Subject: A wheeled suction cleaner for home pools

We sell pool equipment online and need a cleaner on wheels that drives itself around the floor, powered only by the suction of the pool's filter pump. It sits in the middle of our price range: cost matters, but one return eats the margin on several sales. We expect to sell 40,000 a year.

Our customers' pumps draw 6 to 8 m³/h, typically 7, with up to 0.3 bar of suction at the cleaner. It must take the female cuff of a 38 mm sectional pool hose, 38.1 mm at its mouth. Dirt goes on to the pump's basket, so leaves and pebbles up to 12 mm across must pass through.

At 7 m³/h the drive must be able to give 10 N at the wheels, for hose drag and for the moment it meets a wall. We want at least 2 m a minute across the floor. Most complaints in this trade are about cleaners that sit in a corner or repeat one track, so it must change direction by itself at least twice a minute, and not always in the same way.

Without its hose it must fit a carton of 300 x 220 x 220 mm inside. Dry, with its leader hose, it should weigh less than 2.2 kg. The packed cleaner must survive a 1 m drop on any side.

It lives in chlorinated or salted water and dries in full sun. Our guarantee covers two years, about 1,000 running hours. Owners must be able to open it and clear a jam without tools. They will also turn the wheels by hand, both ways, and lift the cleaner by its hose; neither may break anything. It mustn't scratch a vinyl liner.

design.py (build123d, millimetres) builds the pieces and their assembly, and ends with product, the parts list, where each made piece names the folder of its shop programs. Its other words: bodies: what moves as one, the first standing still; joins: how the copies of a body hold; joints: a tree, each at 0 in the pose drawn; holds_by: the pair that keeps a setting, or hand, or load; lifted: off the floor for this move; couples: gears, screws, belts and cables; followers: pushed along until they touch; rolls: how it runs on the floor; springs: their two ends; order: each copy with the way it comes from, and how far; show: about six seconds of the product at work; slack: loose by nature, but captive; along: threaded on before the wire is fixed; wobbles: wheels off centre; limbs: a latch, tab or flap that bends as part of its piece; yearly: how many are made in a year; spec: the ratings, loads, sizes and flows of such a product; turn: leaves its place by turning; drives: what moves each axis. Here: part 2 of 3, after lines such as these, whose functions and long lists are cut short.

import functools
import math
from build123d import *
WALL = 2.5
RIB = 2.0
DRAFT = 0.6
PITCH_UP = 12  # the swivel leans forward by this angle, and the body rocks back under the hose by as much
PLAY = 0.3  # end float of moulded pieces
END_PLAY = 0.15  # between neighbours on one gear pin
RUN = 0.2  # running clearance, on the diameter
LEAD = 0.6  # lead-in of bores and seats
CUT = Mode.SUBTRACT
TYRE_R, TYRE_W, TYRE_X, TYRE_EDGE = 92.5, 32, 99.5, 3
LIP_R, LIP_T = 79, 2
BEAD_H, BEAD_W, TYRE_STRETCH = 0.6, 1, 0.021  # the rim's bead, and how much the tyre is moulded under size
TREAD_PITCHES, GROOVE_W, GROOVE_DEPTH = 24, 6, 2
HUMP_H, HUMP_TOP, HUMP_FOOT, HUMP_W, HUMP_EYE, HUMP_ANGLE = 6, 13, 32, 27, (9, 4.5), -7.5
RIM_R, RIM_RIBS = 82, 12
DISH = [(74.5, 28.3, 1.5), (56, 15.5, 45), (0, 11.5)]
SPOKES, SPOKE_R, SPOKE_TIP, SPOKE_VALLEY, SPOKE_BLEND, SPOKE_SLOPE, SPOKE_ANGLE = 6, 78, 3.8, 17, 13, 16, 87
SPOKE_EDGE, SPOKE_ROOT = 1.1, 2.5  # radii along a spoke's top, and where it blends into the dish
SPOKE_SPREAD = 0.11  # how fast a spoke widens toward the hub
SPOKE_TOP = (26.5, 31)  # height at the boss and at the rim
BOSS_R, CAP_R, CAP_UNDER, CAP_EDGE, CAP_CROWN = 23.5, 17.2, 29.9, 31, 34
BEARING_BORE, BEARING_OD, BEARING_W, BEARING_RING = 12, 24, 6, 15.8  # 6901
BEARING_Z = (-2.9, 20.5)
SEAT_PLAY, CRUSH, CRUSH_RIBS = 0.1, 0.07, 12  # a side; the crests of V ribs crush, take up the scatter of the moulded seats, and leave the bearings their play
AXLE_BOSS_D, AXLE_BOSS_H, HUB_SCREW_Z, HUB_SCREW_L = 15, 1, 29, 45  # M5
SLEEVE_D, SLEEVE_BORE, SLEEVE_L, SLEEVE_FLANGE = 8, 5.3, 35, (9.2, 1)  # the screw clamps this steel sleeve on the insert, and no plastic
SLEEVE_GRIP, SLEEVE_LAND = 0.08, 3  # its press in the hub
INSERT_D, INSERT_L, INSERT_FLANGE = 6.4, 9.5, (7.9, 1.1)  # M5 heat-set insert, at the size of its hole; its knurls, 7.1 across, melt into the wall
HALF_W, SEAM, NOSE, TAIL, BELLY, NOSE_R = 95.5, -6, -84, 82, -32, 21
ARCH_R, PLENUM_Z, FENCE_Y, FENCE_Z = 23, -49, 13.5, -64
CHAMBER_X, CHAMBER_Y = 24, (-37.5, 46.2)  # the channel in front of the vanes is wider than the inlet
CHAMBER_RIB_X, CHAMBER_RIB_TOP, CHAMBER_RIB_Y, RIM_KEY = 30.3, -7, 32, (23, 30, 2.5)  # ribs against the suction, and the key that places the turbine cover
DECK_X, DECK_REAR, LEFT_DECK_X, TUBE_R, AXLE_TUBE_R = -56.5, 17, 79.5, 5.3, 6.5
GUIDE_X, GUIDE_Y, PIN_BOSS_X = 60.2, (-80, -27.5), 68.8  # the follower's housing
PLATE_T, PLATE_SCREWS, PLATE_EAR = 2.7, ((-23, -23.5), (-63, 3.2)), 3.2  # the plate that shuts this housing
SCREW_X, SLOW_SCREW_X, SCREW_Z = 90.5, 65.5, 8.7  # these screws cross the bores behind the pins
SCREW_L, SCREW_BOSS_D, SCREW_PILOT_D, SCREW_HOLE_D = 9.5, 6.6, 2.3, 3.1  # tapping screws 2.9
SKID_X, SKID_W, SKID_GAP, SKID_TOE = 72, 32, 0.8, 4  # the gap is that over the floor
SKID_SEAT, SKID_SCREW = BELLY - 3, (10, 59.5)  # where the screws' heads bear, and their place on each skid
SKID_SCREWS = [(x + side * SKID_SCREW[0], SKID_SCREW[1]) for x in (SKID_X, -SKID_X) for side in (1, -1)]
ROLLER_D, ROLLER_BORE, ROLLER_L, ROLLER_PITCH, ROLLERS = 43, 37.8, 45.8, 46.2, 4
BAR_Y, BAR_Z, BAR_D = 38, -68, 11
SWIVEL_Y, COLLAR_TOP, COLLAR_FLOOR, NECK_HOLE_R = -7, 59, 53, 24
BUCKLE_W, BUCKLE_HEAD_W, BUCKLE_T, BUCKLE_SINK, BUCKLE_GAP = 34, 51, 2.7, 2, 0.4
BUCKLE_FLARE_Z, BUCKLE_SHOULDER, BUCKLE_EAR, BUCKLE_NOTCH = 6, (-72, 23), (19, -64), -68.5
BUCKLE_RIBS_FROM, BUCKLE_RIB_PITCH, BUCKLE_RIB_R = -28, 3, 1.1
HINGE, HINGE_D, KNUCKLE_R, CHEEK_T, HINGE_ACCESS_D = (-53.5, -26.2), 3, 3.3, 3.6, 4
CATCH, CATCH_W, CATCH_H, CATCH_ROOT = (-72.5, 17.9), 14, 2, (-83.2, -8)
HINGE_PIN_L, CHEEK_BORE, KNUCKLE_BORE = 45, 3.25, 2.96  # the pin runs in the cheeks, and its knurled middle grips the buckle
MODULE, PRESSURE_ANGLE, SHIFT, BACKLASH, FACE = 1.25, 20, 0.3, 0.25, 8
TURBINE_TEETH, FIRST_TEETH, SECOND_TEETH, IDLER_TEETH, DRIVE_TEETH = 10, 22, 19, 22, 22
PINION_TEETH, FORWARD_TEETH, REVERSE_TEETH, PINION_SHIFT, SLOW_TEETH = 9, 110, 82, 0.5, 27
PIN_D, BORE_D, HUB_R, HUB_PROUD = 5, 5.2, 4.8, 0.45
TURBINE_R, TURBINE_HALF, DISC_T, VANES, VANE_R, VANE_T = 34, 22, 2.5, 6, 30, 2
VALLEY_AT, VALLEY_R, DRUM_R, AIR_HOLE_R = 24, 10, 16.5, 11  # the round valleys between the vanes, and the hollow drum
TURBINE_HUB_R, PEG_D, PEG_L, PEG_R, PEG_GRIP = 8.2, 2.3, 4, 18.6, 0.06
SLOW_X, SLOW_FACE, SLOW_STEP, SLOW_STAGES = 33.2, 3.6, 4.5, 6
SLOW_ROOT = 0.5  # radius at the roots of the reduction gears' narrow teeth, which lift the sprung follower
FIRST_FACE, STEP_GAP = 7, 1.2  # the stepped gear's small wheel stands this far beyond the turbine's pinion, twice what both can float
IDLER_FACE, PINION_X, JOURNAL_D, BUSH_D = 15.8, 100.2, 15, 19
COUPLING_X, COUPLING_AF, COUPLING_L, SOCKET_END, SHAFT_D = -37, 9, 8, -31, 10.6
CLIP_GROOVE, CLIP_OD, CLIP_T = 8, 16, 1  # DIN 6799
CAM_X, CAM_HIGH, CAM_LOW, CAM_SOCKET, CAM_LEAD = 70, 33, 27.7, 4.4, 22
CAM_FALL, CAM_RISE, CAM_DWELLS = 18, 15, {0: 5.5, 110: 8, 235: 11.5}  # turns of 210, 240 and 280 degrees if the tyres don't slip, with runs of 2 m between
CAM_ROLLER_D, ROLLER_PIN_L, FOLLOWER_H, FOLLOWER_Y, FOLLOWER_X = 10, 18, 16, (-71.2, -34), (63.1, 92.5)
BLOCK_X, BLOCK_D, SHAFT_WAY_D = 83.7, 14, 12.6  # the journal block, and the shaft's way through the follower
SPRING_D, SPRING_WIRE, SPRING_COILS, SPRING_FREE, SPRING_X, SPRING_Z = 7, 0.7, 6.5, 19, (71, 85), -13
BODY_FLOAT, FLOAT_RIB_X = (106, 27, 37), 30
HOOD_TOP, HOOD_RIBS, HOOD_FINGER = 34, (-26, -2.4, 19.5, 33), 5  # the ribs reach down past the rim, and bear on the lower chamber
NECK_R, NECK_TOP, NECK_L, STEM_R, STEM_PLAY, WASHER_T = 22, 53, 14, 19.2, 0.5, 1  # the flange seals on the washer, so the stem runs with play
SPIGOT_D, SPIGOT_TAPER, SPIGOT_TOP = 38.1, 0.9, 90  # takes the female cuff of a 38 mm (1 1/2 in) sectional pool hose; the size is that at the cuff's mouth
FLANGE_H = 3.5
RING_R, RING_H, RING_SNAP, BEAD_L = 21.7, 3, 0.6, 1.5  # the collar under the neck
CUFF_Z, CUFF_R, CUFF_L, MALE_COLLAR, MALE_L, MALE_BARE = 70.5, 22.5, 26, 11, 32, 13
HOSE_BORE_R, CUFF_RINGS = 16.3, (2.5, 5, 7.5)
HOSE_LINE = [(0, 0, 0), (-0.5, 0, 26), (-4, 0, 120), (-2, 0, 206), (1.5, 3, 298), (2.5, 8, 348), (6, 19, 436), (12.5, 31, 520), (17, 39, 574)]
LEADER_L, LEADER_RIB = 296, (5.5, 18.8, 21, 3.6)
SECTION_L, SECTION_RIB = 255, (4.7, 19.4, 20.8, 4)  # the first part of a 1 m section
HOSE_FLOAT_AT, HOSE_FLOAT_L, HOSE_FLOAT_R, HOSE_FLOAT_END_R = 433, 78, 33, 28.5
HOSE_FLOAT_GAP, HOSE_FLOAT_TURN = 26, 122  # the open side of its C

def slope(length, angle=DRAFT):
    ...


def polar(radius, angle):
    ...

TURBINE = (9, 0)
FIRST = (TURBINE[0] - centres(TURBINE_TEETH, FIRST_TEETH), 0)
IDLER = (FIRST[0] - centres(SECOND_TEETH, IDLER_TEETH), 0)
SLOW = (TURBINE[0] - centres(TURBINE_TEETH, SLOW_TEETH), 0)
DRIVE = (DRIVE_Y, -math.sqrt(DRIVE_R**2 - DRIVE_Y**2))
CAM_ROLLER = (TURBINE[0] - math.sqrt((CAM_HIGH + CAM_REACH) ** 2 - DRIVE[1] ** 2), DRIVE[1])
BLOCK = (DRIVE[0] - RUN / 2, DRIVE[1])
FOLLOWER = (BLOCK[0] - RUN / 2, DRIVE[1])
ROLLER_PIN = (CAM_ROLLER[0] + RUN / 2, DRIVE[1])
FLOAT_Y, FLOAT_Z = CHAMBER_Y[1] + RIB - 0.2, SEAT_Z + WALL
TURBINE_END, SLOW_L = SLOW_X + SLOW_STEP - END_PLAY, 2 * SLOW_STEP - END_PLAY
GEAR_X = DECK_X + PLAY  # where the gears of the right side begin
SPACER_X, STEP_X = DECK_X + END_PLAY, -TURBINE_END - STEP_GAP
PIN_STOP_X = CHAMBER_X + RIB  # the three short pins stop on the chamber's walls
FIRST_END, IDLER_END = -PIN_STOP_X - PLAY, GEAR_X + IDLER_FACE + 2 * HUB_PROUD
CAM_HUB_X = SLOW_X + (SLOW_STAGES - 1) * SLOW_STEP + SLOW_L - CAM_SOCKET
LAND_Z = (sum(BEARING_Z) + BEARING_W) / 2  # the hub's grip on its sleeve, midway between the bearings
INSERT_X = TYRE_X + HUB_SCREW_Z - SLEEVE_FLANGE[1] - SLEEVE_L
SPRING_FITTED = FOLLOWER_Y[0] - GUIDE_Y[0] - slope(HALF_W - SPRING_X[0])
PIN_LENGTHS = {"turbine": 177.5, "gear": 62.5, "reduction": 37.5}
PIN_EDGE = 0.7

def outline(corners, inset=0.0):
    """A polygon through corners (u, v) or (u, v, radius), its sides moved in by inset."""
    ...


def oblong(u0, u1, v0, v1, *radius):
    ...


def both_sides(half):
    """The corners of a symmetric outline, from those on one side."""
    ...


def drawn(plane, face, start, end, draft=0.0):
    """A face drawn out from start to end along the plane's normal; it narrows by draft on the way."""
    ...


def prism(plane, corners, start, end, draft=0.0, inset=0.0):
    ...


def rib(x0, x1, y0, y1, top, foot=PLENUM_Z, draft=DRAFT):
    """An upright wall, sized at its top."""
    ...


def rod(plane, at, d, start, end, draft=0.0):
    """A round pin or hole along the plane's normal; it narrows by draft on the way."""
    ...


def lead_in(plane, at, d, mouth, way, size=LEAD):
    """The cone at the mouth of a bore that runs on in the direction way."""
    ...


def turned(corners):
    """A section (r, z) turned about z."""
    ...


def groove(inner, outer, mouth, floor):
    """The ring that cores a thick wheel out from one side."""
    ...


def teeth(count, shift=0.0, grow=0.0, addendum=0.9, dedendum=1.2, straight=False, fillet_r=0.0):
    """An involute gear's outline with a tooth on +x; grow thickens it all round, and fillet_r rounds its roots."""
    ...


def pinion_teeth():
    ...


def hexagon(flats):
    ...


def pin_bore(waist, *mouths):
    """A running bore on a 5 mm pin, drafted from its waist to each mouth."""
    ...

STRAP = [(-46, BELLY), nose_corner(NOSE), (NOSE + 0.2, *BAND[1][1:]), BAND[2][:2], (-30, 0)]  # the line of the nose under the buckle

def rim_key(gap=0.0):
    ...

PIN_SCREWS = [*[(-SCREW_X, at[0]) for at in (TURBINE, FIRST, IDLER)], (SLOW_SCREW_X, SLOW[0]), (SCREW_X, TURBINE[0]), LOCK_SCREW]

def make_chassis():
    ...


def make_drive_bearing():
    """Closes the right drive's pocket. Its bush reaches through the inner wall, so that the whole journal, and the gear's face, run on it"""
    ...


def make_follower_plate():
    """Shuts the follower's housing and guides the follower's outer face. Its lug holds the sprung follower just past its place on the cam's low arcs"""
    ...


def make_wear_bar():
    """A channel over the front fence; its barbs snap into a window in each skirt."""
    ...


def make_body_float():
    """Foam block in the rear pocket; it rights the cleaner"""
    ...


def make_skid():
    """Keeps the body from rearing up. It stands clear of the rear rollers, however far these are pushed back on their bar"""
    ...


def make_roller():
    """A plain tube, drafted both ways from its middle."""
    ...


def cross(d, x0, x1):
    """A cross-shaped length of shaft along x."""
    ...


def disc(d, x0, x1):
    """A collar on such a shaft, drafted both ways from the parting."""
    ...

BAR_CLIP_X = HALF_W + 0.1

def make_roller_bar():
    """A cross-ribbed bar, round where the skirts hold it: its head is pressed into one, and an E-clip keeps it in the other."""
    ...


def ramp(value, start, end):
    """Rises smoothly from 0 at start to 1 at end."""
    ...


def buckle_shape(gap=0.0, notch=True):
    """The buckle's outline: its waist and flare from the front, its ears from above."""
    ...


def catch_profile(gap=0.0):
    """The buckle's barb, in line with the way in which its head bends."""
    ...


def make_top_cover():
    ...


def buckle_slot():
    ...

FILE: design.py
def make_buckle():
    inner, head = BUCKLE_SINK - PLAY, BUCKLE_HEAD_W / 2 + 1
    line = outline(STRAP, inner - BUCKLE_T + BUCKLE_RIB_R - 0.5).outer_wire()
    spots = [line.position_at(k * BUCKLE_RIB_PITCH / line.length) for k in range(int(line.length / BUCKLE_RIB_PITCH))]
    with BuildPart() as buckle:
        add(prism(Plane.YZ, STRAP, -head, head, inset=inner - BUCKLE_T))
        grips = []
        for y, z, _ in (spot for spot in spots if spot.X < BUCKLE_NOTCH - 1 and spot.Y > BUCKLE_RIBS_FROM):
            half = BUCKLE_W / 2 - 1.6 + (BUCKLE_HEAD_W - BUCKLE_W) / 2 * 0.85 * ramp(z, BUCKLE_FLARE_Z - 3, BUCKLE_SHOULDER[1] + 2)
            grips.append(rod(Plane.YZ, (y, z), 2 * BUCKLE_RIB_R, -half, half))
        for y, z, _ in (spot for spot in spots if BUCKLE_NOTCH - 1 <= spot.X < BUCKLE_EAR[1] - 1.5 and spot.Y > 0):  # short ones on the ears
            short = BUCKLE_EAR[1] - y
            grips += [rod(Plane.YZ, (y, z), 2 * BUCKLE_RIB_R, side * (BUCKLE_EAR[0] - 2.2 * short + 1), side * (BUCKLE_EAR[0] + 0.8 * short - 2.5)) for side in (1, -1)]
        add(grips)
        for side in (1, -1):
            add(prism(Plane.YZ, STRAP, 0, side * (head + 1), -DRAFT, inner), mode=CUT)
        add(rib(-head - 1, head + 1, HINGE[0] + 1, 0, 0, draft=0), mode=CUT)
        # knuckle and barb
        y, z, r = *HINGE, KNUCKLE_R
        add(prism(Plane.YZ, [(y - r, BELLY), (y - r, z + r, r - 0.1), (y + r, z + r, r - 0.1), (y + r, z - 2), (y + 1, BELLY + inner - BUCKLE_T), (y - r, BELLY + inner - BUCKLE_T)], -BUCKLE_W / 2, BUCKLE_W / 2))
        add(buckle_shape(), mode=Mode.INTERSECT)
        add(prism(Plane.YZ, catch_profile(), -CATCH_W / 2, CATCH_W / 2))
        add([rod(Plane.YZ, HINGE, KNUCKLE_BORE, -head, head), *[lead_in(Plane.YZ, HINGE, KNUCKLE_BORE, side * BUCKLE_W / 2, -side) for side in (1, -1)]], mode=CUT)
        add(buckle_slot(), mode=CUT)
    return buckle.part


# ---------------------------------------------------------------- turbine, its cover and the swivel
def make_turbine_half():
    """Two like halves, pressed together on four pegs, make the spool; on its pin they have no room to part"""
    web, step, pinion = TURBINE_HALF - DISC_T, 360 / VANES, TURBINE_END - FACE
    vanes = []
    for k in range(VANES):
        vanes += [(*tuple(Vector(VANE_R, side * VANE_T / 2).rotate(Axis.Z, k * step))[:2], 0.8) for side in (-1, 1)]
        vanes.append((*polar(VALLEY_AT - 1.75 * VALLEY_R, (k + 0.5) * step), VALLEY_R))
    drum = rod(Plane.XY, (0, 0), 2 * DRUM_R, 0, web, DRAFT) - [rod(Plane.XY, polar(VALLEY_AT, (k + 0.5) * step), 2 * (VALLEY_R + RIB), 0, web, -DRAFT) for k in range(VANES)]
    with BuildPart() as half:
        with BuildSketch(Plane.XZ):
            add(outline([(0, web), (TURBINE_R, web), (TURBINE_R - 0.1, TURBINE_HALF, 1), (TURBINE_HUB_R, TURBINE_HALF, 0.5), (TURBINE_HUB_R - 0.1, pinion), (0, pinion)]))
        revolve(axis=Axis.Z)
        add(prism(Plane.XY, vanes, 0, web, -DRAFT))
        add(drawn(Plane.XY, teeth(TURBINE_TEETH, SHIFT), pinion, TURBINE_END, DRAFT))
        add([drum, rod(Plane.XY, (0, 0), 2 * (TURBINE_HUB_R - WALL), web, pinion - WALL, 1), *pin_bore(TURBINE_END - 1, TURBINE_END, pinion - WALL)], mode=CUT)
        add([lead_in(Plane.XY, (0, 0), BORE_D, TURBINE_END, -1), lead_in(Plane.XY, (0, 0), BORE_D, pinion - WALL, 1, 2 * LEAD)], mode=CUT)
        for angle in (step, 4 * step):
            add([rod(Plane.XY, polar(PEG_R, angle), PEG_D, 0, LEAD - PEG_L), rod(Plane.XY, polar(PEG_R, angle), PEG_D, LEAD - PEG_L, -PEG_L, 30)])
            add(rod(Plane.XY, polar(PEG_R, -angle), PEG_D - PEG_GRIP, 0, PEG_L + PLAY), mode=CUT)
        for angle in (0, 180):  # let the air out of the drum
            add(rod(Plane.XY, polar(AIR_HOLE_R, angle), 3, web - 1, TURBINE_HALF), mode=CUT)
    return half.part


RIM_PLANE = Plane.XY.rotated((-PITCH_UP, 0, 0))  # the chamber's rim, in the upright frame of the turbine cover


def hood_side(wall):
    (front, _), (rear, rear_z) = (polar(y, -PITCH_UP) for y in CHAMBER_Y)
    return prism(Plane.YZ, [(front - 0.3, rear_z - 6), (front + 0.7, HOOD_TOP, 7), (rear - 1, HOOD_TOP, 35), (rear + 0.1, rear_z - 6)], -40, 40, inset=-wall)


def hood(wall):
    """The upper turbine chamber, upright on the swivel's axis."""
    return hood_side(wall) & prism(Plane.XZ, both_sides([(CHAMBER_X + 0.2, -18), (CHAMBER_X - 0.4, HOOD_TOP + 2)]), -60, 60, inset=-wall)


NECK_FOOT = NECK_TOP - NECK_L  # the shoulder under which the swivel's collar lies
FLANGE_Z = NECK_TOP + WASHER_T + 0.05
RING_Z = NECK_FOOT - PLAY - RING_H


def make_turbine_cover():
    across, chamber = Plane.YZ.rotated((-PITCH_UP, 0, 0)), CHAMBER_X + RIB + RUN
    with BuildPart() as cover:
        add(hood(RIB))
        split(bisect_by=RIM_PLANE)
        # ribs against the suction; their feet straddle the lower chamber, so that the side walls bear on it
        below = both_sides([(chamber, 0), (chamber + 0.05, 1.5 - HOOD_FINGER), (chamber + 2, -HOOD_FINGER - 3)])
        for y in HOOD_RIBS:
            foot = -math.copysign(slope(y, PITCH_UP), y) - HOOD_FINGER
            blade = prism(Plane.XY, oblong(-CHAMBER_RIB_X, CHAMBER_RIB_X, y - 1.2, y + 1.2), foot, HOOD_TOP + RIB, DRAFT) & hood_side(RIB - 0.5)
            add(blade - prism(Plane.XZ.rotated((-PITCH_UP, 0, 0)), below, -60, 60))
        with Locations((0, SWIVEL_Y)):
            add(turned([(0, HOOD_TOP - 1), (NECK_R + WALL, HOOD_TOP - 1), (NECK_R + WALL - 0.1, NECK_FOOT + WALL, 1.5), (NECK_R + 0.15, NECK_FOOT + WALL + 1), (NECK_R, NECK_TOP, 0.3), (0, NECK_TOP)]))
            with PolarLocations(0, 4, 45):  # posts on which the top cover bears
                add(prism(Plane.XY, oblong(NECK_R - 1, NECK_R + 6.4, -0.8, 0.8), COLLAR_FLOOR - WALL - 0.1, HOOD_TOP - 1, -DRAFT))
        add(hood(0), mode=CUT)
        with Locations((0, SWIVEL_Y)):
            bore = STEM_R + STEM_PLAY / 2
            neck = [(NECK_R + 0.1, HOOD_TOP - 2), (NECK_R, NECK_FOOT), (bore + slope(NECK_L), NECK_FOOT), (bore, NECK_TOP - PLAY), (bore + PLAY, NECK_TOP)]
            add(turned([(0, HOOD_TOP - 2), *neck, (0, NECK_TOP)]), mode=CUT)
        add([rod(across, TURBINE, 2 * TURBINE_HUB_R + 0.8, -30, 30), drawn(across, rim_key(PLAY / 2), -30, 30)], mode=CUT)
    return cover.part


def spigot_r(height):
    return SPIGOT_D / 2 - (height - CUFF_Z) * math.tan(math.radians(SPIGOT_TAPER))


def make_swivel():
    """Suction draws it into the neck, and its flange runs on the thrust washer; the collar at its foot only keeps it from being pulled out."""
    foot, top, r = RING_Z - BEAD_L, FLANGE_Z + FLANGE_H, STEM_R
    with BuildPart() as swivel:
        with BuildSketch(Plane.XZ):
            stem = [(r - RING_SNAP - 0.2, foot), (r, RING_Z - PLAY), (r, RING_Z), (r - RING_SNAP, RING_Z), (r - RING_SNAP, RING_Z + RING_H + 0.1), (r, RING_Z + RING_H + 0.1), (r, FLANGE_Z)]
            spigot = [(NECK_R, FLANGE_Z), (NECK_R - 0.1, top, 1), (spigot_r(top), top), (spigot_r(SPIGOT_TOP), SPIGOT_TOP, 0.8)]
            add(outline(stem + spigot + [(spigot_r(SPIGOT_TOP) - RIB - 0.2, SPIGOT_TOP, 0.5), (r - RIB - 0.05, foot, 0.5)]))
        revolve(axis=Axis.Z)
    return swivel.part


def make_swivel_collar():
    with BuildPart() as ring:
        with BuildSketch(Plane.XZ):
            bore = STEM_R - RING_SNAP + 0.02
            add(outline([(bore, 0), (RING_R, 0), (RING_R - 0.1, RING_H, 0.5), (bore + 0.4, RING_H), (bore, RING_H - 0.4)]))
        revolve(axis=Axis.Z)
    return ring.part


def make_thrust_washer():
    with BuildPart() as washer:
        with BuildSketch():
            Circle(NECK_R - RUN)
            Circle(STEM_R + STEM_PLAY / 2, mode=CUT)
        extrude(amount=WASHER_T)
    return washer.part


# ---------------------------------------------------------------- gear train
def root_r(count, shift=0.0):
    return MODULE * (count / 2 + shift - 1.2)


def make_stepped_gear():
    step, end = STEP_X - GEAR_X, FIRST_END - GEAR_X
    with BuildPart() as gear:
        add(drawn(Plane.XY, teeth(FIRST_TEETH, -SHIFT), step, step + FIRST_FACE, DRAFT))
        add(drawn(Plane.XY, teeth(SECOND_TEETH), step, step - FACE, DRAFT))
        add([rod(Plane.XY, (0, 0), 2 * HUB_R, step - FACE, 0, 1), rod(Plane.XY, (0, 0), 2 * HUB_R, step + FIRST_FACE, end, 1)])
        add(groove(HUB_R, root_r(SECOND_TEETH) - RIB, step - FACE, step), mode=CUT)
        add(groove(HUB_R, root_r(FIRST_TEETH, -SHIFT) - RIB, step + FIRST_FACE, step + WALL), mode=CUT)
        add([*pin_bore(step, 0, end), lead_in(Plane.XY, (0, 0), BORE_D + 0.3, 0, 1)], mode=CUT)
    return gear.part


def make_idler():
    end, mid, faces = IDLER_END - GEAR_X, HUB_PROUD + IDLER_FACE / 2, (HUB_PROUD, HUB_PROUD + IDLER_FACE)
    with BuildPart() as gear:
        add([drawn(Plane.XY, teeth(IDLER_TEETH), mid, z, DRAFT) for z in faces])
        add(rod(Plane.XY, (0, 0), 2 * HUB_R - 0.4, 0, end))
        for mouth, floor in zip(faces, (mid - 1.3, mid + 1.3)):
            add(groove(HUB_R - 0.2, root_r(IDLER_TEETH) - RIB, mouth, floor), mode=CUT)
        add([*pin_bore(mid, 0, end), lead_in(Plane.XY, (0, 0), BORE_D + 0.2, 0, 1)], mode=CUT)
    return gear.part


def make_spacer():
    length = -TURBINE_END - END_PLAY - SPACER_X
    with BuildPart() as spacer:
        add(rod(Plane.XY, (0, 0), 2 * HUB_R, 0, length, DRAFT))
        add([*pin_bore(length, 0), lead_in(Plane.XY, (0, 0), BORE_D + 0.3, 0, 1)], mode=CUT)
    return spacer.part


def make_reduction_gear():
    """Neighbours bear on each other at hub and pinion, and their wheels stay apart."""
    top = HUB_PROUD + SLOW_FACE
    with BuildPart() as gear:
        extrude(Plane.XY.offset(HUB_PROUD) * teeth(SLOW_TEETH, -SHIFT, fillet_r=SLOW_ROOT), SLOW_FACE)
        extrude(Plane.XY.offset(top) * teeth(TURBINE_TEETH, SHIFT, fillet_r=SLOW_ROOT), SLOW_L - top)
        add(rod(Plane.XY, (0, 0), 2 * (HUB_R + 0.4), 0, HUB_PROUD))
        add(groove(HUB_R + 0.4, root_r(SLOW_TEETH, -SHIFT) - WALL, HUB_PROUD, top - RIB), mode=CUT)
        add([*pin_bore(1, 0, SLOW_L), lead_in(Plane.XY, (0, 0), BORE_D, 0, 1), lead_in(Plane.XY, (0, 0), BORE_D + 0.1, SLOW_L, -1)], mode=CUT)
    return gear.part


def make_right_drive():
    """Gear, hollow journal and pinion in one, with the socket of the left drive; z runs toward the wheel from the gear's face."""
    pinion, mouth = PINION_X + GEAR_X, GEAR_X - SOCKET_END
    floor, hub = GEAR_X - COUPLING_X + COUPLING_L / 2 + PLAY, COUPLING_AF / 2 + 3.2
    with BuildPart() as drive:
        add(drawn(Plane.XY, teeth(DRIVE_TEETH), 0, -FACE, DRAFT))
        add(rod(Plane.XY, (0, 0), JOURNAL_D, pinion, 0, -DRAFT))
        add(drawn(Plane.XY, pinion_teeth(), pinion, pinion + FACE, DRAFT))
        add(rod(Plane.XY, (0, 0), 2 * hub, -FACE, mouth, DRAFT))
        add(groove(hub, root_r(DRIVE_TEETH) - RIB, -FACE, -WALL), mode=CUT)
        add(prism(Plane.XY, hexagon(COUPLING_AF + 0.3), floor, mouth, -DRAFT), mode=CUT)
        add(rod(Plane.XY, (0, 0), COUPLING_AF + 0.2, floor, pinion - WALL, DRAFT), mode=CUT)
        add(rod(Plane.XY, (0, 0), 4.6, pinion + FACE, pinion - WALL, DRAFT), mode=CUT)
    return drive.part


CLIP_X = GUIDE_X - 0.5 - CLIP_T


def make_left_drive():
    """The long ribbed shaft. Its barrelled hexagon lets the pinion end swing; x runs from the middle of the hexagon."""
    half, pinion, clip = COUPLING_L / 2, PINION_X - COUPLING_X, CLIP_X - COUPLING_X
    journal = BLOCK_X - BLOCK_D / 2 - 1.5 - COUPLING_X
    with BuildPart() as shaft:
        for end in (half, -half):
            add(prism(Plane.YZ, hexagon(COUPLING_AF), 0, end, 4))
        add(cross(COUPLING_AF - 1, half - 1, 3 * half))
        add(cross(SHAFT_D - 0.4, 3 * half, journal + 1))
        for k in range(5):
            add(disc(SHAFT_D, 3 * half - 1 + 17 * k, 3 * half - 1 + 17 * k + WALL))
        add(disc(SHAFT_D, clip - 1.6, clip + 0.2))
        add(rod(Plane.YZ, (0, 0), SHAFT_D + 1, clip, clip + CLIP_T + 0.05), mode=CUT)
        add(rod(Plane.YZ, (0, 0), CLIP_GROOVE, clip, clip + CLIP_T + 0.05))
        add(rod(Plane.YZ, (0, 0), SHAFT_D, journal, pinion))
        extrude(Plane.YZ.offset(pinion) * pinion_teeth(), FACE)
        add([rod(Plane.YZ, (0, 0), 4.8, pinion + FACE, journal + WALL, DRAFT), rod(Plane.YZ, (0, 0), 4.2, -half, half - RIB, 1)], mode=CUT)
    return shaft.part


def cam_outline(inset=0.0):
    """High arcs for forward travel, and three low arcs of unlike length for the turns. Each fall is an even spiral, which the roller climbs when a wheel is turned back by hand."""
    edges, dwells = [], list(CAM_DWELLS.items())
    high, low = CAM_HIGH - inset, CAM_LOW - inset
    for (start, length), (following, _) in zip(dwells, dwells[1:] + [(360, 0)]):
        a, b, c = start + CAM_FALL, start + CAM_FALL + length, start + CAM_FALL + length + CAM_RISE
        fall = Edge.make_three_point_arc(polar(high, start), polar((high + low) / 2, (start + a) / 2), polar(low, a))
        edges += [fall, Edge.make_three_point_arc(polar(low, a), polar(low, (a + b) / 2), polar(low, b))]
        edges += [Edge.make_line(polar(low, b), polar(high, c)), Edge.make_three_point_arc(polar(high, c), polar(high, (c + following) / 2), polar(high, following))]
    face = Face(Wire(edges))
    return face.fillet_2d(CAM_ROLLER_D / 2 + 0.1, face.vertices())


def make_cam():
    """z runs from the mouth of the socket that takes the last pinion."""
    web, socket, end = CAM_X - CAM_HUB_X, CAM_SOCKET, LEFT_DECK_X - END_PLAY - CAM_HUB_X
    hub = MODULE * (TURBINE_TEETH / 2 + SHIFT + 0.9) + RIB
    with BuildPart() as cam:
        add(drawn(Plane.XY, cam_outline(), web + FACE, web, DRAFT))
        add(drawn(Plane.XY, cam_outline(WALL), web + FACE, web + WALL, DRAFT), mode=CUT)
        add(rod(Plane.XY, (0, 0), 2 * hub, 0, web, -1))
        add(rod(Plane.XY, (0, 0), 2 * hub - 2 * WALL, web + WALL, socket + WALL, 1), mode=CUT)
        add(rod(Plane.XY, (0, 0), 2 * HUB_R, socket, end, 1))
        extrude(teeth(TURBINE_TEETH, SHIFT, 0.1, fillet_r=SLOW_ROOT), socket, mode=CUT)
        add(pin_bore(socket, end), mode=CUT)
    return cam.part


CHEEKS = ((CAM_X - 3, CAM_X - PLAY), (CAM_X + FACE + PLAY, CAM_X + FACE + 4.3))


def shaft_way(end):
    return rod(Plane.YZ, (0, 0), SHAFT_WAY_D, BLOCK_X, end, -DRAFT)


def make_journal_block():
    """An upright round block that swivels in the follower, so that the swinging shaft bears along its whole bore."""
    half, lean = FOLLOWER_H / 2, slope(BLOCK_D, 1)
    with BuildPart() as block:
        with BuildSketch():
            Circle(BLOCK_D / 2)
        extrude(amount=half, both=True)
        add(prism(Plane.XZ, both_sides([(0, -half), (BLOCK_D, lean - half), (BLOCK_D, half - lean), (0, half)]), -BLOCK_D, BLOCK_D), mode=Mode.INTERSECT)
        add([rod(Plane.YZ, (0, 0), SHAFT_D + RUN, 0, end, -DRAFT) for end in (BLOCK_D, -BLOCK_D)], mode=CUT)
    return block.part


def make_follower():
    """A frame that slides fore and aft between the chassis and its plate; only the roller in its fork meets the cam. Its y and z run from the middle of the journal block's seat, its x from the middle of the cleaner."""
    (x0, x1), (y0, y1) = FOLLOWER_X, (y - FOLLOWER[0] for y in FOLLOWER_Y)
    roller, parting = ROLLER_PIN[0] - FOLLOWER[0], SPRING_Z - DRIVE[1]
    nose = roller + 3.6
    fork = [corner for c0, c1 in CHEEKS[::-1] for corner in ((c1, y1), (c1, nose), (c0, nose), (c0, y1))]
    with BuildPart() as follower:
        for z in (FOLLOWER_H / 2, -FOLLOWER_H / 2):
            add(prism(Plane.XY, [(x0, y0, 1), (x1, y0, 1), (x1, y1, 1), *fork, (x0, y1, 1)], parting, z, DRAFT))
            for window in (oblong(x0 + WALL, BLOCK_X - BLOCK_D / 2 - RIB, y0 + WALL, 7, 1), oblong(x0 + WALL, x1 - WALL, 7 + WALL, y1 - WALL, 1)):
                add(prism(Plane.XY, window, parting, z, -DRAFT), mode=CUT)
            add(rod(Plane.XY, (BLOCK_X, 0), BLOCK_D + RUN, parting, z, -DRAFT), mode=CUT)
            add(prism(Plane.YZ, [(roller - 4, z), (nose + 1, z), (nose + 1, z / 7)], x0, x1), mode=CUT)
        for x in SPRING_X:
            add(rod(Plane.XZ, (x, parting), SPRING_D - 2 * SPRING_WIRE - 0.4, -y0 - 1, -y0 + 4, 4))
        add([shaft_way(x) for x in (x0, x1)], mode=CUT)
        add(rod(Plane.YZ, (roller, 0), HINGE_D - 0.08, x0, x0 + ROLLER_PIN_L + 0.1), mode=CUT)  # blind; the chassis wall shuts the pin in
    return follower.part


def make_cam_roller():
    with BuildPart() as roller:
        with BuildSketch(Plane.XZ):
            add(outline([((HINGE_D + RUN) / 2, 0), (CAM_ROLLER_D / 2, 0), (CAM_ROLLER_D / 2 - slope(FACE), FACE), ((HINGE_D + RUN) / 2, FACE)]))
        revolve(axis=Axis.Z)
    return roller.part


def make_spring():
    with BuildPart() as spring:
        with BuildSketch():
            Circle(SPRING_D / 2)
            Circle(SPRING_D / 2 - SPRING_WIRE, mode=CUT)
        extrude(amount=SPRING_FITTED)
    return spring.part


def pin(d, length, edge=PIN_EDGE):
    with BuildPart() as part:
        with BuildSketch():
            Circle(d / 2)
        extrude(amount=length)
        chamfer(part.edges().filter_by(GeomType.CIRCLE), edge)
    return part.part


def make_turbine_pin():
    return pin(PIN_D, PIN_LENGTHS["turbine"])


def make_gear_pin():
    return pin(PIN_D, PIN_LENGTHS["gear"])


def make_reduction_pin():
    return pin(PIN_D, PIN_LENGTHS["reduction"])


# ---------------------------------------------------------------- wheels; z runs outward from the tyre's inner face
def star(wall=0.0):
    """The six spokes, with sloping flanks and a top that rises toward the rim; with wall, the hollow inside them."""
    step, corners = 360 / SPOKES, []
    tip, sunk = SPOKE_R - 1.5 * wall, 1.6 * wall
    half = SPOKE_TIP / 2 + (SPOKE_R - tip) * SPOKE_SPREAD
    for k in range(SPOKES):
        corners += [(*tuple(Vector(tip, side * half).rotate(Axis.Z, k * step))[:2], 1.4 + 0.25 * wall) for side in (-1, 1)]
        corners.append((*polar(SPOKE_VALLEY, (k + 0.5) * step), SPOKE_BLEND))
    crown = turned([(0, 0), (LIP_R + 1, 0), (LIP_R + 1, SPOKE_TOP[1] + 0.15 - wall), (0, SPOKE_TOP[0] - 2 - wall)])
    return prism(Plane.XY, corners, TYRE_W - sunk, 8, -SPOKE_SLOPE, 0.9 * wall + 0.3 - slope(sunk, SPOKE_SLOPE)) & crown


def ring_channel(top):
    """The room between the forward ring's inner teeth and the reverse ring's outer teeth, in which the pinion runs"""
    forward = teeth(FORWARD_TEETH, PINION_SHIFT, 0.22, addendum=1.05, dedendum=1.15, straight=True)
    reverse = teeth(REVERSE_TEETH, -PINION_SHIFT, -0.08, addendum=1.1, straight=True)
    return drawn(Plane.XY, Face(forward.outer_wire(), [reverse.outer_wire()]), 0, top, 0.55)


def make_wheel():
    foot, face, hub, seat = 1, TYRE_W - LIP_T, BEARING_OD / 2 + WALL, BEARING_OD / 2 + SEAT_PLAY
    under = [(r, z - WALL * 1.1, *rest) for r, z, *rest in DISH]
    forward, reverse = MODULE * (FORWARD_TEETH / 2 + PINION_SHIFT + 1.2), root_r(REVERSE_TEETH, -PINION_SHIFT)
    with BuildPart() as hollow:  # all that is open toward the chassis
        add(turned([(0, 0), (RIM_R - WALL + 0.2, 0), (RIM_R - WALL - 0.1, face - WALL, 0.8), (LIP_R - 1, face - WALL), *under[1:]]))
        add((star(WALL) & rod(Plane.XY, (0, 0), 2 * forward + RIB, 0, TYRE_W)) - groove(reverse - RIB - 0.4, reverse + 3.2, 0, TYRE_W))
        add(turned([(0, 0), (BOSS_R - 1, 0), (BOSS_R - WALL - 0.3, SPOKE_TOP[0] - 1.5, 2), (0, SPOKE_TOP[0] - 1.5)]))
        channel = ring_channel(TYRE_W) & hollow.part
        add(rod(Plane.XY, (0, 0), 2 * hub + 0.5, 0, TYRE_W, -DRAFT), mode=CUT)
        add(rod(Plane.XY, (0, 0), 2 * (forward + RIB), 0, TYRE_W, -DRAFT) - rod(Plane.XY, (0, 0), 2 * (reverse - RIB), 0, TYRE_W, DRAFT), mode=CUT)
        with PolarLocations(0, RIM_RIBS, 180 / RIM_RIBS):
            add(prism(Plane.XY, oblong(forward + 1, RIM_R - 1, -0.6, 0.6), 4, face, -DRAFT), mode=CUT)
        with PolarLocations(0, SPOKES, 180 / SPOKES):
            add(prism(Plane.XZ, [(hub - 1, foot), (hub + 1, foot), (reverse - 6, 13), (reverse - 6, face), (hub - 1, face)], -2, 2) & prism(Plane.XY, oblong(0, reverse, -0.7, 0.7), 0, face, -DRAFT), mode=CUT)
    with BuildPart() as wheel:
        with BuildSketch(Plane.XZ):
            add(outline([(0, BEARING_Z[0]), (hub - 0.1, BEARING_Z[0]), (hub, foot), (RIM_R - 0.5, foot), (RIM_R - 0.5, DISH[0][1]), *DISH]))
        revolve(axis=Axis.Z)
        spokes = star()
        add(spokes.fillet(SPOKE_EDGE, spokes.faces().sort_by(Axis.Z)[-1].edges()))
        fillet(wheel.edges(Select.NEW), SPOKE_ROOT)
        with BuildSketch(Plane.XZ):
            rim = [(RIM_R, foot), (RIM_R, LIP_T), (RIM_R + BEAD_H, LIP_T), (RIM_R + BEAD_H, LIP_T + 0.5), (RIM_R, LIP_T + BEAD_W), (RIM_R - slope(face), face, 0.8)]
            lip = [(LIP_R - 0.1, face), (LIP_R - 0.2, TYRE_W - 0.4, 0.5), (LIP_R - 1.6, TYRE_W - 0.4, 0.5), (LIP_R - 7, face - 4)]
            add(outline([(LIP_R, foot), *rim, *lip]))
        revolve(axis=Axis.Z)
        add(turned([(0, 12), (BOSS_R + 0.9, 12), (BOSS_R, SPOKE_TOP[0] + 1, 3), (CAP_R + 1.3, CAP_EDGE, 1), (0, CAP_EDGE)]))
        add(hollow.part, mode=CUT)
        inner, outer, floor = BEARING_Z[0] + BEARING_W, BEARING_Z[1], HUB_SCREW_Z - 1
        bore = [(seat + 0.4, BEARING_Z[0]), (seat, BEARING_Z[0] + 0.4), (seat, inner), (seat - 1, inner), (seat - 1.2, outer), (seat, outer), (seat, floor - 1.4), (seat + 0.5, floor)]
        add(turned([(0, BEARING_Z[0]), *bore, (CAP_R + 0.4, floor), (CAP_R + 0.5, TYRE_W), (0, TYRE_W)]), mode=CUT)
        crest, base = BEARING_OD / 2 - CRUSH, seat + 0.1
        vee = prism(Plane.XY, [(crest, 0), (base, crest - base), (base, base - crest)], BEARING_Z[0], TYRE_W)
        with PolarLocations(0, CRUSH_RIBS):
            for shoulder, out in ((inner, -1), (outer, 1)):
                ridge = [(crest, 0), (crest, BEARING_W - 1.4), (base, BEARING_W - 0.5), (base, 0)]
                add(prism(Plane.XZ, [(r, shoulder + out * z) for r, z in ridge], -1, 1) & vee)
        add(channel, mode=CUT)
    return wheel.part


def make_tyre():
    step, face, bore = 360 / TREAD_PITCHES, TYRE_W - LIP_T, RIM_R * (1 - TYRE_STRETCH)
    with BuildPart() as tyre:
        with BuildSketch(Plane.XZ):
            seat = [(bore - slope(face), face), (bore, LIP_T + BEAD_W), (bore + BEAD_H, LIP_T + 0.5), (bore + BEAD_H, LIP_T), (bore, LIP_T), (bore, 0)]
            add(outline([(TYRE_R, 0, TYRE_EDGE), (TYRE_R, TYRE_W, TYRE_EDGE), (LIP_R, TYRE_W, 0.6), (LIP_R, face), *seat]))
        revolve(axis=Axis.Z)
        floor, half = TYRE_R - GROOVE_DEPTH, GROOVE_W / 2
        with BuildSketch():
            with PolarLocations(0, TREAD_PITCHES - 1, step, 360 - step):
                add(outline([(floor, -half + 1, 1), (floor, half - 1, 1), (TYRE_R + 1, half + 0.5), (TYRE_R + 1, -half - 0.5)]))
        extrude(amount=TYRE_W, mode=CUT)
        # the hollow hump, which rocks the cleaner free once a turn
        side = [(TYRE_R - 4, -HUMP_FOOT / 2), (TYRE_R - 1.6, -HUMP_FOOT / 2), (TYRE_R + 0.3, -HUMP_TOP / 2 - 3.5, 5), (TYRE_R + HUMP_H, -HUMP_TOP / 2 + 1, 3)]
        side += [(u, -v, *r) for u, v, *r in side[::-1]]
        waist = (TYRE_W - HUMP_W) / 2
        across = [(TYRE_R - 5, 0.3), (TYRE_R - 2.5, 0.3), (TYRE_R + HUMP_H + 0.5, waist + 1, 2), (TYRE_R + HUMP_H + 0.5, TYRE_W - waist - 1, 2), (TYRE_R - 2.5, TYRE_W - 0.3), (TYRE_R - 5, TYRE_W - 0.3)]
        add(prism(Plane.XY, side, 0, TYRE_W) & prism(Plane.XZ, across, -HUMP_FOOT, HUMP_FOOT))
        with BuildSketch():
            with Locations((TYRE_R + 0.7, 0)):
                SlotOverall(*HUMP_EYE, rotation=90)
        extrude(amount=TYRE_W, mode=CUT)
    return tyre.part

def make_hub():
    """The wheel's fixed spindle; its head is the cap. It grips its steel sleeve round the flange, and between the bearings, where its swelling stretches no ring."""
    spindle, seat, shoulder = BEARING_BORE / 2 - 0.01, HALF_W + AXLE_BOSS_H - TYRE_X, BEARING_Z[1] + BEARING_W + PLAY
    land, recess, floor = (SLEEVE_D - SLEEVE_GRIP) / 2, (SLEEVE_FLANGE[0] - SLEEVE_GRIP) / 2, HUB_SCREW_Z - SLEEVE_FLANGE[1]
    start, end = LAND_Z - SLEEVE_LAND / 2, LAND_Z + SLEEVE_LAND / 2
    with BuildPart() as hub:
        with BuildSketch(Plane.XZ):
            bore = [(recess, HUB_SCREW_Z), (recess, floor), (land + slope(floor - end), floor), (land, end), (land, start), (land + slope(start - seat), seat)]
            shank = [(spindle - 0.3, seat), (spindle, seat + 0.3), (spindle, shoulder), (7.4, shoulder), (7.4, CAP_UNDER - 0.2, 0.8)]
            cap = [(CAP_R, CAP_UNDER), (CAP_R - 0.1, CAP_EDGE, 0.8), (10, CAP_CROWN - 0.6, 18), (recess + 0.25, CAP_CROWN, 0.4)]
            add(outline(bore + shank + cap))
        revolve(axis=Axis.Z)
    return hub.part


# ---------------------------------------------------------------- hoses and hose float; z runs up from the leader's mouth
@functools.cache
def hose_line():
    return Edge.make_spline(HOSE_LINE, [(0, 0, 1), (0.08, 0.15, 1)])


def hose_plane(length):
    at = length / hose_line().length
    way = hose_line().tangent_at(at)
    return Plane(hose_line().position_at(at), Vector(0, 1, 0).cross(way), way)


def ribbed(start, end, pitch, root, crest, width):
    """The hose's outside: round ribs square to its line, and a plain land from each to the next."""
    planes = [hose_plane(start + 2 + (k + 0.5) * pitch) for k in range(int((end - start - 2.5) / pitch))]
    bead = Face.revolve(Edge.make_three_point_arc((root, 0, -width / 2), (crest, 0, 0), (root, 0, width / 2)), 360, Axis.Z)
    rings = [Edge.make_circle(root, plane) for plane in (hose_plane(start), *[p.offset(side * width / 2) for p in planes for side in (-1, 1)], hose_plane(end))]
    lands = [Face.make_surface_from_curves(a, b) for a, b in zip(rings[::2], rings[1::2])]
    return Solid(Shell([Face(Wire([rings[0]])), *lands, *[plane * bead for plane in planes], Face(Wire([rings[-1]]))])).fix()


def hose(start, end, *ribs):
    """A ribbed length of hose with a female cuff at its start."""
    first, mouth, seat = start + CUFF_L - 2, spigot_r(CUFF_Z) - 0.04, SPIGOT_TOP - CUFF_Z + 0.5
    with BuildPart() as tube:
        add(ribbed(first, end, *ribs))
        loft([Face(Wire.make_circle(HOSE_BORE_R, hose_plane(first - 1 + (end - first + 2) * k / 8))) for k in range(9)], mode=CUT)
        with Locations(hose_plane(start).location):
            rings = [(CUFF_R - depth, CUFF_L - z + dz) for z in CUFF_RINGS[::-1] for depth, dz in ((0, -0.6), (0.5, 0), (0, 0.6))]
            outside = [(mouth + 0.4, 0), (CUFF_R - 1.5, 0, 1), (CUFF_R, CUFF_L / 3, 20), *rings, (CUFF_R, CUFF_L, 1.2)]
            add(turned(outside + [(HOSE_BORE_R + 0.4, CUFF_L), (HOSE_BORE_R + 0.4, seat), (mouth - slope(seat, SPIGOT_TAPER), seat), (mouth, 0.4)]))
    return tube.part


SECTION_AT = LEADER_L + MALE_COLLAR + MALE_BARE


def make_leader_hose():
    root, tip = (spigot_r(CUFF_Z) + way * slope(length, SPIGOT_TAPER) for way, length in ((1, MALE_BARE), (-1, MALE_L - MALE_BARE)))
    with BuildPart() as leader:
        add(hose(0, LEADER_L + 1.5, *LEADER_RIB))
        with Locations(hose_plane(SECTION_AT).location):
            foot, end = -MALE_BARE - MALE_COLLAR, MALE_L - MALE_BARE
            add(turned([(tip - RIB, foot), (CUFF_R - 0.5, foot, 1), (CUFF_R - 0.5, -MALE_BARE, 2), (root, -MALE_BARE), (tip, end, 0.6), (tip - RIB, end)]))
    return leader.part


def make_hose_section():
    return hose(SECTION_AT, SECTION_AT + SECTION_L, *SECTION_RIB)


def make_hose_float():
    """A foam barrel, open on one side, that clips over the hose; the hose's ribs sink into it."""
    half, bore = HOSE_FLOAT_L / 2, SECTION_RIB[1]
    with BuildPart() as barrel:
        with BuildSketch(Plane.XZ):
            crown = (2 * HOSE_FLOAT_R - HOSE_FLOAT_END_R - 0.4, 0, 150)
            add(outline([(bore, 0), (bore + slope(half, 1), -half, 1), (HOSE_FLOAT_END_R, -half, 5), crown, (HOSE_FLOAT_END_R, half, 5), (bore + slope(half, 1), half, 1)]))
        revolve(axis=Axis.Z)
        for z in (half, -half):
            add(prism(Plane.XY, oblong(0, 2 * HOSE_FLOAT_R, -HOSE_FLOAT_GAP / 2, HOSE_FLOAT_GAP / 2), 0, z, -1), mode=CUT)
    return barrel.part


# ---------------------------------------------------------------- bought parts
def make_bearing_ring(outer):
    with BuildPart() as ring:
        with BuildSketch():
            Circle((BEARING_OD if outer else BEARING_RING) / 2)
            Circle((BEARING_RING + 0.4 if outer else BEARING_BORE) / 2, mode=CUT)
        extrude(amount=BEARING_W)
    return ring.part


def make_hub_screw():
    with BuildPart() as screw:
        with BuildSketch(Plane.XZ):
            add(outline([(0, -HUB_SCREW_L), (1.9, -HUB_SCREW_L), (2.5, 0.6 - HUB_SCREW_L), (2.5, 0), (4.25, 0), (4.25, 4.5), (3.85, 5), (0, 5)]))
        revolve(axis=Axis.Z)
        add(prism(Plane.XY, hexagon(4), 2.25, 5), mode=CUT)
    return screw.part


def flanged_bush(bore, d, length, flange):
    """The flange's face lies on z = 0, and the bush runs toward -z."""
    (r, rim), under = (d / 2, flange[0] / 2), -flange[1]
    with BuildPart() as bush:
        with BuildSketch(Plane.XZ):
            add(outline([(bore / 2, 0), (rim, 0), (rim, under), (r, under), (r, 0.2 - length), (r - 0.2, -length), (bore / 2, -length)]))
        revolve(axis=Axis.Z)
    return bush.part


def make_insert():
    return flanged_bush(5, INSERT_D, INSERT_L, INSERT_FLANGE)


def make_hub_sleeve():
    return flanged_bush(SLEEVE_BORE, SLEEVE_D, SLEEVE_L + SLEEVE_FLANGE[1], SLEEVE_FLANGE)


def make_pin_screw():
    with BuildPart() as screw:
        with BuildSketch(Plane.XZ):
            add(outline([(0, -SCREW_L), (0.3, -SCREW_L), (1.45, 2.3 - SCREW_L), (1.45, 0), (2.75, 0), (2.75, 1.4), (1.8, 2.4), (0, 2.4)]))
        revolve(axis=Axis.Z)
        with BuildSketch(Plane.XY.offset(1.1)):
            Rectangle(2.8, 0.6)
            Rectangle(0.6, 2.8)
        extrude(amount=2, mode=CUT)
    return screw.part


def make_clip():
    with BuildPart() as clip:
        with BuildSketch():
            Circle(CLIP_OD / 2)
            Circle(CLIP_GROOVE / 2, mode=CUT)
            add(outline([(0, -3.3), (2.4, -3.3), (9, -4), (9, 4), (2.4, 3.3), (0, 3.3)]), mode=CUT)
        extrude(amount=CLIP_T)
    return clip.part


def make_roller_pin():
    return pin(HINGE_D, ROLLER_PIN_L, 0.3)


def make_buckle_pin():
    return pin(HINGE_D, HINGE_PIN_L, 0.3)


# ---------------------------------------------------------------- places
UPRIGHT = Pos(0, 0, TYRE_R)
BODY = UPRIGHT * Rot(-PITCH_UP, 0, 0)
SWIVEL = UPRIGHT * Pos(0, SWIVEL_Y, 0)
HOSE = SWIVEL * Pos(0, 0, CUFF_Z)
HOSE_FLOAT = HOSE * hose_plane(HOSE_FLOAT_AT).location * Rot(0, 0, HOSE_FLOAT_TURN)


def across(x, at, turn=0.0, side=1):
    """A round piece on a cross axis of the body, its z toward +x or -x, turned from the rear toward the top."""
    return BODY * Pos(x, *at) * Plane.YZ.location * Rot(0, 0, turn) * Rot(0 if side > 0 else 180, 0, 0)


def meshed(driver, turn, count, driven, driven_count):
    """The turn at which a gear has a gap opposite its driver's tooth."""
    line = math.degrees(math.atan2(driven[1] - driver[1], driven[0] - driver[0]))
    return line + 180 + 180 / driven_count - (turn - line) * count / driven_count


FIRST_TURN = meshed(TURBINE, 0, TURBINE_TEETH, FIRST, FIRST_TEETH)
IDLER_TURN = meshed(FIRST, FIRST_TURN, SECOND_TEETH, IDLER, IDLER_TEETH)
DRIVE_TURN = meshed(IDLER, IDLER_TURN, IDLER_TEETH, DRIVE, DRIVE_TEETH)
DRIVE_LINE = math.degrees(math.atan2(DRIVE[1], DRIVE[0]))
WHEEL_TURN = DRIVE_LINE + (DRIVE_TURN - DRIVE_LINE) * PINION_TEETH / FORWARD_TEETH
WHEEL_TURN += round((SPOKE_ANGLE + PITCH_UP - WHEEL_TURN) * FORWARD_TEETH / 360) * 360 / FORWARD_TEETH
SLOW_AXES, SLOW_TURNS = [(SLOW, TURBINE)[k % 2] for k in range(SLOW_STAGES)], [0]
for k, axis in enumerate(SLOW_AXES):
    SLOW_TURNS.append(meshed((TURBINE, SLOW)[k % 2], SLOW_TURNS[-1], TURBINE_TEETH, axis, SLOW_TEETH))
ROLLER_LINE = math.degrees(math.atan2(CAM_ROLLER[1], CAM_ROLLER[0] - TURBINE[0]))
CAM_TURN = SLOW_TURNS[-1] = SLOW_TURNS[-1] + math.ceil((ROLLER_LINE + CAM_LEAD - SLOW_TURNS[-1]) * SLOW_TEETH / 360) * 360 / SLOW_TEETH


def on_floor(y, height=ROLLER_D / 2):
    """A point at this height over the floor; without one, the middle of a roller that lies on it."""
    return y, (height - TYRE_R + y * math.sin(math.radians(PITCH_UP))) / math.cos(math.radians(PITCH_UP))


ROLLER_ROWS = [on_floor(-BAR_Y), on_floor(BAR_Y)]
ROLLER_AXES = [((k - (ROLLERS - 1) / 2) * ROLLER_PITCH, at) for at in ROLLER_ROWS for k in range(ROLLERS)]
SIDES = (1, -1)

if __name__ == "__main__":
    wheel, tyre, hub, roller, bar = make_wheel(), make_tyre(), make_hub(), make_roller(), make_roller_bar()
    half, slow, gear_pin, spring = make_turbine_half(), make_reduction_gear(), make_gear_pin(), make_spring()
    inner, outer, hub_screw, insert, pin_screw = make_bearing_ring(False), make_bearing_ring(True), make_hub_screw(), make_insert(), make_pin_screw()
    sleeve, clip, skid = make_hub_sleeve(), make_clip(), make_skid()
    bearings = [across(s * (TYRE_X + z), (0, 0), 0, s) for s in SIDES for z in BEARING_Z]
    assembly = Compound(children=[
        BODY * make_chassis(),  # Chassis-1
        BODY * make_top_cover(),  # Top cover-1
        BODY * make_buckle(),  # Buckle-1
        across(-HINGE_PIN_L / 2, HINGE) * make_buckle_pin(),  # Buckle pin-1
        BODY * Pos(0, -FENCE_Y, FENCE_Z) * make_wear_bar(),  # Wear bar-1
        BODY * Pos(0, FLOAT_Y + BODY_FLOAT[1], FLOAT_Z) * Rot(90, 0, 0) * make_body_float(),  # Body float-1
        *[BODY * Pos(x, 0, 0) * skid for x in (SKID_X, -SKID_X)],  # Skid
        *[BODY * Pos(*at, SKID_SEAT) * Rot(180, 0, 0) * pin_screw for at in SKID_SCREWS],  # Skid screw
        *[BODY * Pos(0, y, BAR_Z) * bar for y in (-BAR_Y, BAR_Y)],  # Roller bar
        *[across(BAR_CLIP_X, (y, BAR_Z), 270) * clip for y in (-BAR_Y, BAR_Y)],  # Bar clip
        *[across(x, at) * roller for x, at in ROLLER_AXES],  # Roller
        *[across(0, TURBINE, 0, s) * half for s in SIDES],  # Turbine half
        across(-PIN_LENGTHS["turbine"] / 2, TURBINE) * make_turbine_pin(),  # Turbine pin-1
        across(SPACER_X, TURBINE) * make_spacer(),  # Spacer-1
        across(GEAR_X, FIRST, FIRST_TURN) * make_stepped_gear(),  # Stepped gear-1
        across(GEAR_X, IDLER, IDLER_TURN) * make_idler(),  # Idler-1
        *[across(-PIN_STOP_X - RUN, at, 0, -1) * gear_pin for at in (FIRST, IDLER)],  # Gear pin
        across(GEAR_X, DRIVE, DRIVE_TURN, -1) * make_right_drive(),  # Right drive-1
        across(-HALF_W, DRIVE) * make_drive_bearing(),  # Drive bearing-1
        BODY * Pos(COUPLING_X, *DRIVE) * Rot(DRIVE_TURN, 0, 0) * make_left_drive(),  # Left drive-1
        across(CLIP_X, DRIVE, 270) * clip,  # Shaft clip-1
        *[across(SLOW_X + k * SLOW_STEP, at, SLOW_TURNS[k + 1]) * slow for k, at in enumerate(SLOW_AXES)],  # Reduction gear
        across(PIN_STOP_X + RUN, SLOW) * make_reduction_pin(),  # Reduction pin-1
        *[BODY * Pos(*at, SCREW_Z) * pin_screw for at in PIN_SCREWS],  # Pin screw
        across(CAM_HUB_X, TURBINE, CAM_TURN) * make_cam(),  # Cam-1
        BODY * Pos(0, *FOLLOWER) * make_follower(),  # Follower-1
        BODY * make_follower_plate(),  # Follower plate-1
        *[across(HALF_W, at) * pin_screw for at in PLATE_SCREWS],  # Plate screw
        BODY * Pos(BLOCK_X, *BLOCK) * make_journal_block(),  # Journal block-1
        across(CAM_X, CAM_ROLLER) * make_cam_roller(),  # Cam roller-1
        across(FOLLOWER_X[0], ROLLER_PIN) * make_roller_pin(),  # Roller pin-1
        *[BODY * Pos(x, FOLLOWER_Y[0], SPRING_Z) * Rot(90, 0, 0) * spring for x in SPRING_X],  # Follower spring
        *[across(s * TYRE_X, (0, 0), WHEEL_TURN, s) * wheel for s in SIDES],  # Wheel
        *[across(s * TYRE_X, (0, 0), HUMP_ANGLE + PITCH_UP, s) * tyre for s in SIDES],  # Tyre
        *[across(s * TYRE_X, (0, 0), 0, s) * hub for s in SIDES],  # Hub
        *[across(s * (TYRE_X + HUB_SCREW_Z), (0, 0), 0, s) * hub_screw for s in SIDES],  # Hub screw
        *[across(s * (TYRE_X + HUB_SCREW_Z), (0, 0), 0, s) * sleeve for s in SIDES],  # Hub sleeve
        *[across(s * INSERT_X, (0, 0), 0, s) * insert for s in SIDES],  # Insert
        *[place * inner for place in bearings],  # Bearing inner ring
        *[place * outer for place in bearings],  # Bearing outer ring
        UPRIGHT * make_turbine_cover(),  # Turbine cover-1
        SWIVEL * make_swivel(),  # Swivel-1
        SWIVEL * Pos(0, 0, FLANGE_Z - WASHER_T) * make_thrust_washer(),  # Thrust washer-1
        SWIVEL * Pos(0, 0, RING_Z) * make_swivel_collar(),  # Swivel collar-1
        HOSE * make_leader_hose(),  # Leader hose-1
        HOSE * make_hose_section(),  # Hose section-1
        HOSE_FLOAT * make_hose_float(),  # Hose float-1
    ])


def world(x, y, z):
    return [round(v, 4) for v in (BODY * Pos(x, y, z)).position]


def way(x, y, z):
    return [round(v, 5) for v in Vector(x, y, z).rotate(Axis.X, -PITCH_UP)]


def made(material, finish):
    return {"material": material, "finish": finish}


def copies(name, *numbers):
    return [f"{name}-{n}" for n in numbers]


def hinge(name, at, x=0, on="chassis", **more):
    return {"name": name, "type": "hinge", "on": on, "moves": name, "at": world(x, *at), "axis": [1, 0, 0], **more}


def put(names, side, travel):
    return {"put": names, "from": side, "travel": travel}


def rolled_in(name, side):
    """A gear is lowered beside its mate, and pushed into mesh."""
    return {"put": [name], "path": [way(0, 2.6 * side, 0.5), way(0, 0, 60)]}


def gears(follows, drive, ratio, *between):
    return {"follows": follows, "drive": drive, "ratio": ratio, "between": list(between)}


GREY, DARK, BLUE, WHITE, BLACK = "#595f6b plastic", "#2c2e33 plastic", "#1656c4 plastic", "#f1f0ea plastic", "black plastic"
ACETAL, STAINLESS = "acetal (POM)", "stainless steel 316"
MADE = {
    "Chassis": made("ASA", GREY), "Top cover": made("ASA", BLUE), "Buckle": made(ACETAL, "#1c66cc plastic"),
    "Wear bar": made("HDPE", "#8b909a plastic"), "Skid": made("HDPE", "#8b909a plastic"), "Body float": made("foam", "#eef0e4 foam"), "Roller bar": made(ACETAL, GREY), "Roller": made("ASA", "#6d7583 plastic"),
    "Turbine half": made(ACETAL, "#efe6c8 plastic"), "Turbine pin": made(STAINLESS, "stainless steel"), "Spacer": made(ACETAL, WHITE),
    "Stepped gear": made(ACETAL, WHITE), "Idler": made(ACETAL, WHITE), "Gear pin": made(STAINLESS, "stainless steel"),
    "Right drive": made(ACETAL, WHITE), "Drive bearing": made("HDPE", WHITE), "Left drive": made(ACETAL, BLACK),
    "Reduction gear": made(ACETAL, WHITE), "Reduction pin": made(STAINLESS, "stainless steel"), "Cam": made(ACETAL, WHITE),
    "Follower": made(ACETAL, WHITE), "Follower plate": made("ASA", GREY), "Journal block": made("HDPE", WHITE), "Cam roller": made(ACETAL, WHITE), "Follower spring": made("stainless steel 304", "stainless steel"),
    "Wheel": made("ASA", GREY), "Tyre": made("rubber EPDM", "#2b2b2d rubber"), "Hub": made(ACETAL, GREY),
    "Turbine cover": made("ABS", DARK), "Swivel": made(ACETAL, DARK), "Thrust washer": made("HDPE", WHITE), "Swivel collar": made(ACETAL, DARK),
    "Hose float": made("foam", "#25bdea foam"),
}
BEARING = {"bought": "BEARING 6901", "material": ACETAL, "finish": WHITE}  # acetal races and glass balls
SLOW_NAMES = [f"reduction {k + 1}" for k in range(SLOW_STAGES - 1)] + ["cam"]
ROLLER_NAMES = [f"{row} roller {k + 1}" for row in ("front", "rear") for k in range(ROLLERS)]
UP, DOWN, LEFT, RIGHT = way(0, 0, 1), way(0, 0, -1), [1, 0, 0], [-1, 0, 0]
SWING = math.degrees(1 / (BLOCK_X - COUPLING_X))  # degrees that the left drive swings for 1 mm of the follower
ROLLER_ENDS = [BAR_Z + side * (ROLLER_BORE - BAR_D) / 2 for side in (-1, 1)]  # hanging on its bar, and pushed up against it
GEARING = TURBINE_TEETH / FIRST_TEETH * SECOND_TEETH / DRIVE_TEETH * PINION_TEETH / FORWARD_TEETH
# Of the pump's 7 m3/h a fifth leaks past the axles. The rest leaves the inlet at 4.1 m/s, 23.5 mm in front of the turbine's axis: 0.15 N m of jet,
# of which the vanes take 0.11 stalled, and 0.07 at the speed below, after churning. The wheels turn at 12 rpm, and need 0.045 N m to pull 10 N.
TURBINE_SPEED, TURBINE_TORQUE, TURBINE_STALL = 2240, 0.07, 0.11  # degrees a second, N m
SHOW_SECONDS = round((CAM_TURN - ROLLER_LINE + 0.6 * CAM_FALL) * (SLOW_TEETH / TURBINE_TEETH) ** SLOW_STAGES / TURBINE_SPEED, 1)
CLIP = {"bought": "DIN6799 8", "material": STAINLESS}
SCREW = {"bought": f"TAPPING 2.9x{SCREW_L}", "material": STAINLESS}

product = {
    "name": "Suction pool cleaner",
    "yearly": 40000,
    "pieces": {
        **{name: {"folder": name.lower().replace(" ", "_"), **words} for name, words in MADE.items()},
        "Shaft clip": CLIP,
        "Bar clip": CLIP,
        "Pin screw": SCREW,
        "Plate screw": SCREW,
        "Skid screw": SCREW,
        "Roller pin": {"bought": f"ISO2338 3x{ROLLER_PIN_L}", "material": STAINLESS},
        "Buckle pin": {"bought": f"solid hinge pin 3x{HINGE_PIN_L} with a centre knurl", "material": STAINLESS, "finish": "stainless steel"},  # 3.15 over the knurl
        "Hub screw": {"bought": "ISO4762 M5x45", "material": STAINLESS},  # with a nylon locking patch
        "Hub sleeve": {"bought": f"flanged spacer sleeve {SLEEVE_D} x {SLEEVE_BORE} x {SLEEVE_L}", "material": STAINLESS, "finish": "stainless steel"},
        "Insert": {"bought": f"flanged heat-set insert M5x{INSERT_L}, knurled 7.1", "material": STAINLESS, "finish": "stainless steel",
                   "threads": [{"male": False, "d": 5, "pitch": 0.8, "from": [0, 0, 0], "to": [0, 0, -INSERT_L]}]},
        "Bearing inner ring": BEARING,
        "Bearing outer ring": BEARING,
        "Leader hose": {"bought": "pool leader hose 38 mm, spiral wound, with cuffs", "material": "LDPE", "finish": "#6fa9e6 plastic", "grams": 70},
        "Hose section": {"bought": "sectional pool hose 38 mm, spiral wound, with cuffs", "material": "LDPE", "finish": "#86bdf0 plastic", "grams": 50},
    },
    "bodies": {
        "chassis": ["Chassis-1"],
        "spacer": ["Spacer-1"],
        "turbine": copies("Turbine half", 1, 2),
        "stepped gear": ["Stepped gear-1"],
        "idler": ["Idler-1"],
        "drive shaft": ["Right drive-1"],
        "left drive": ["Left drive-1", "Shaft clip-1"],
        "left wheel": ["Wheel-1", "Tyre-1", *copies("Bearing outer ring", 1, 2)],
        "right wheel": ["Wheel-2", "Tyre-2", *copies("Bearing outer ring", 3, 4)],
        **{name: [f"Reduction gear-{k + 1}"] + ["Cam-1"] * (name == "cam") for k, name in enumerate(SLOW_NAMES)},
        "steering": ["Follower-1", "Roller pin-1"],
        "shaft swing": ["Journal block-1"],
        "cam roller": ["Cam roller-1"],
        **{name: [f"Roller-{k + 1}"] for k, name in enumerate(ROLLER_NAMES)},
        "swivel": ["Swivel-1", "Swivel collar-1", "Thrust washer-1", "Leader hose-1", "Hose section-1", "Hose float-1"],
        "buckle": ["Buckle-1", "Buckle pin-1"],
    },
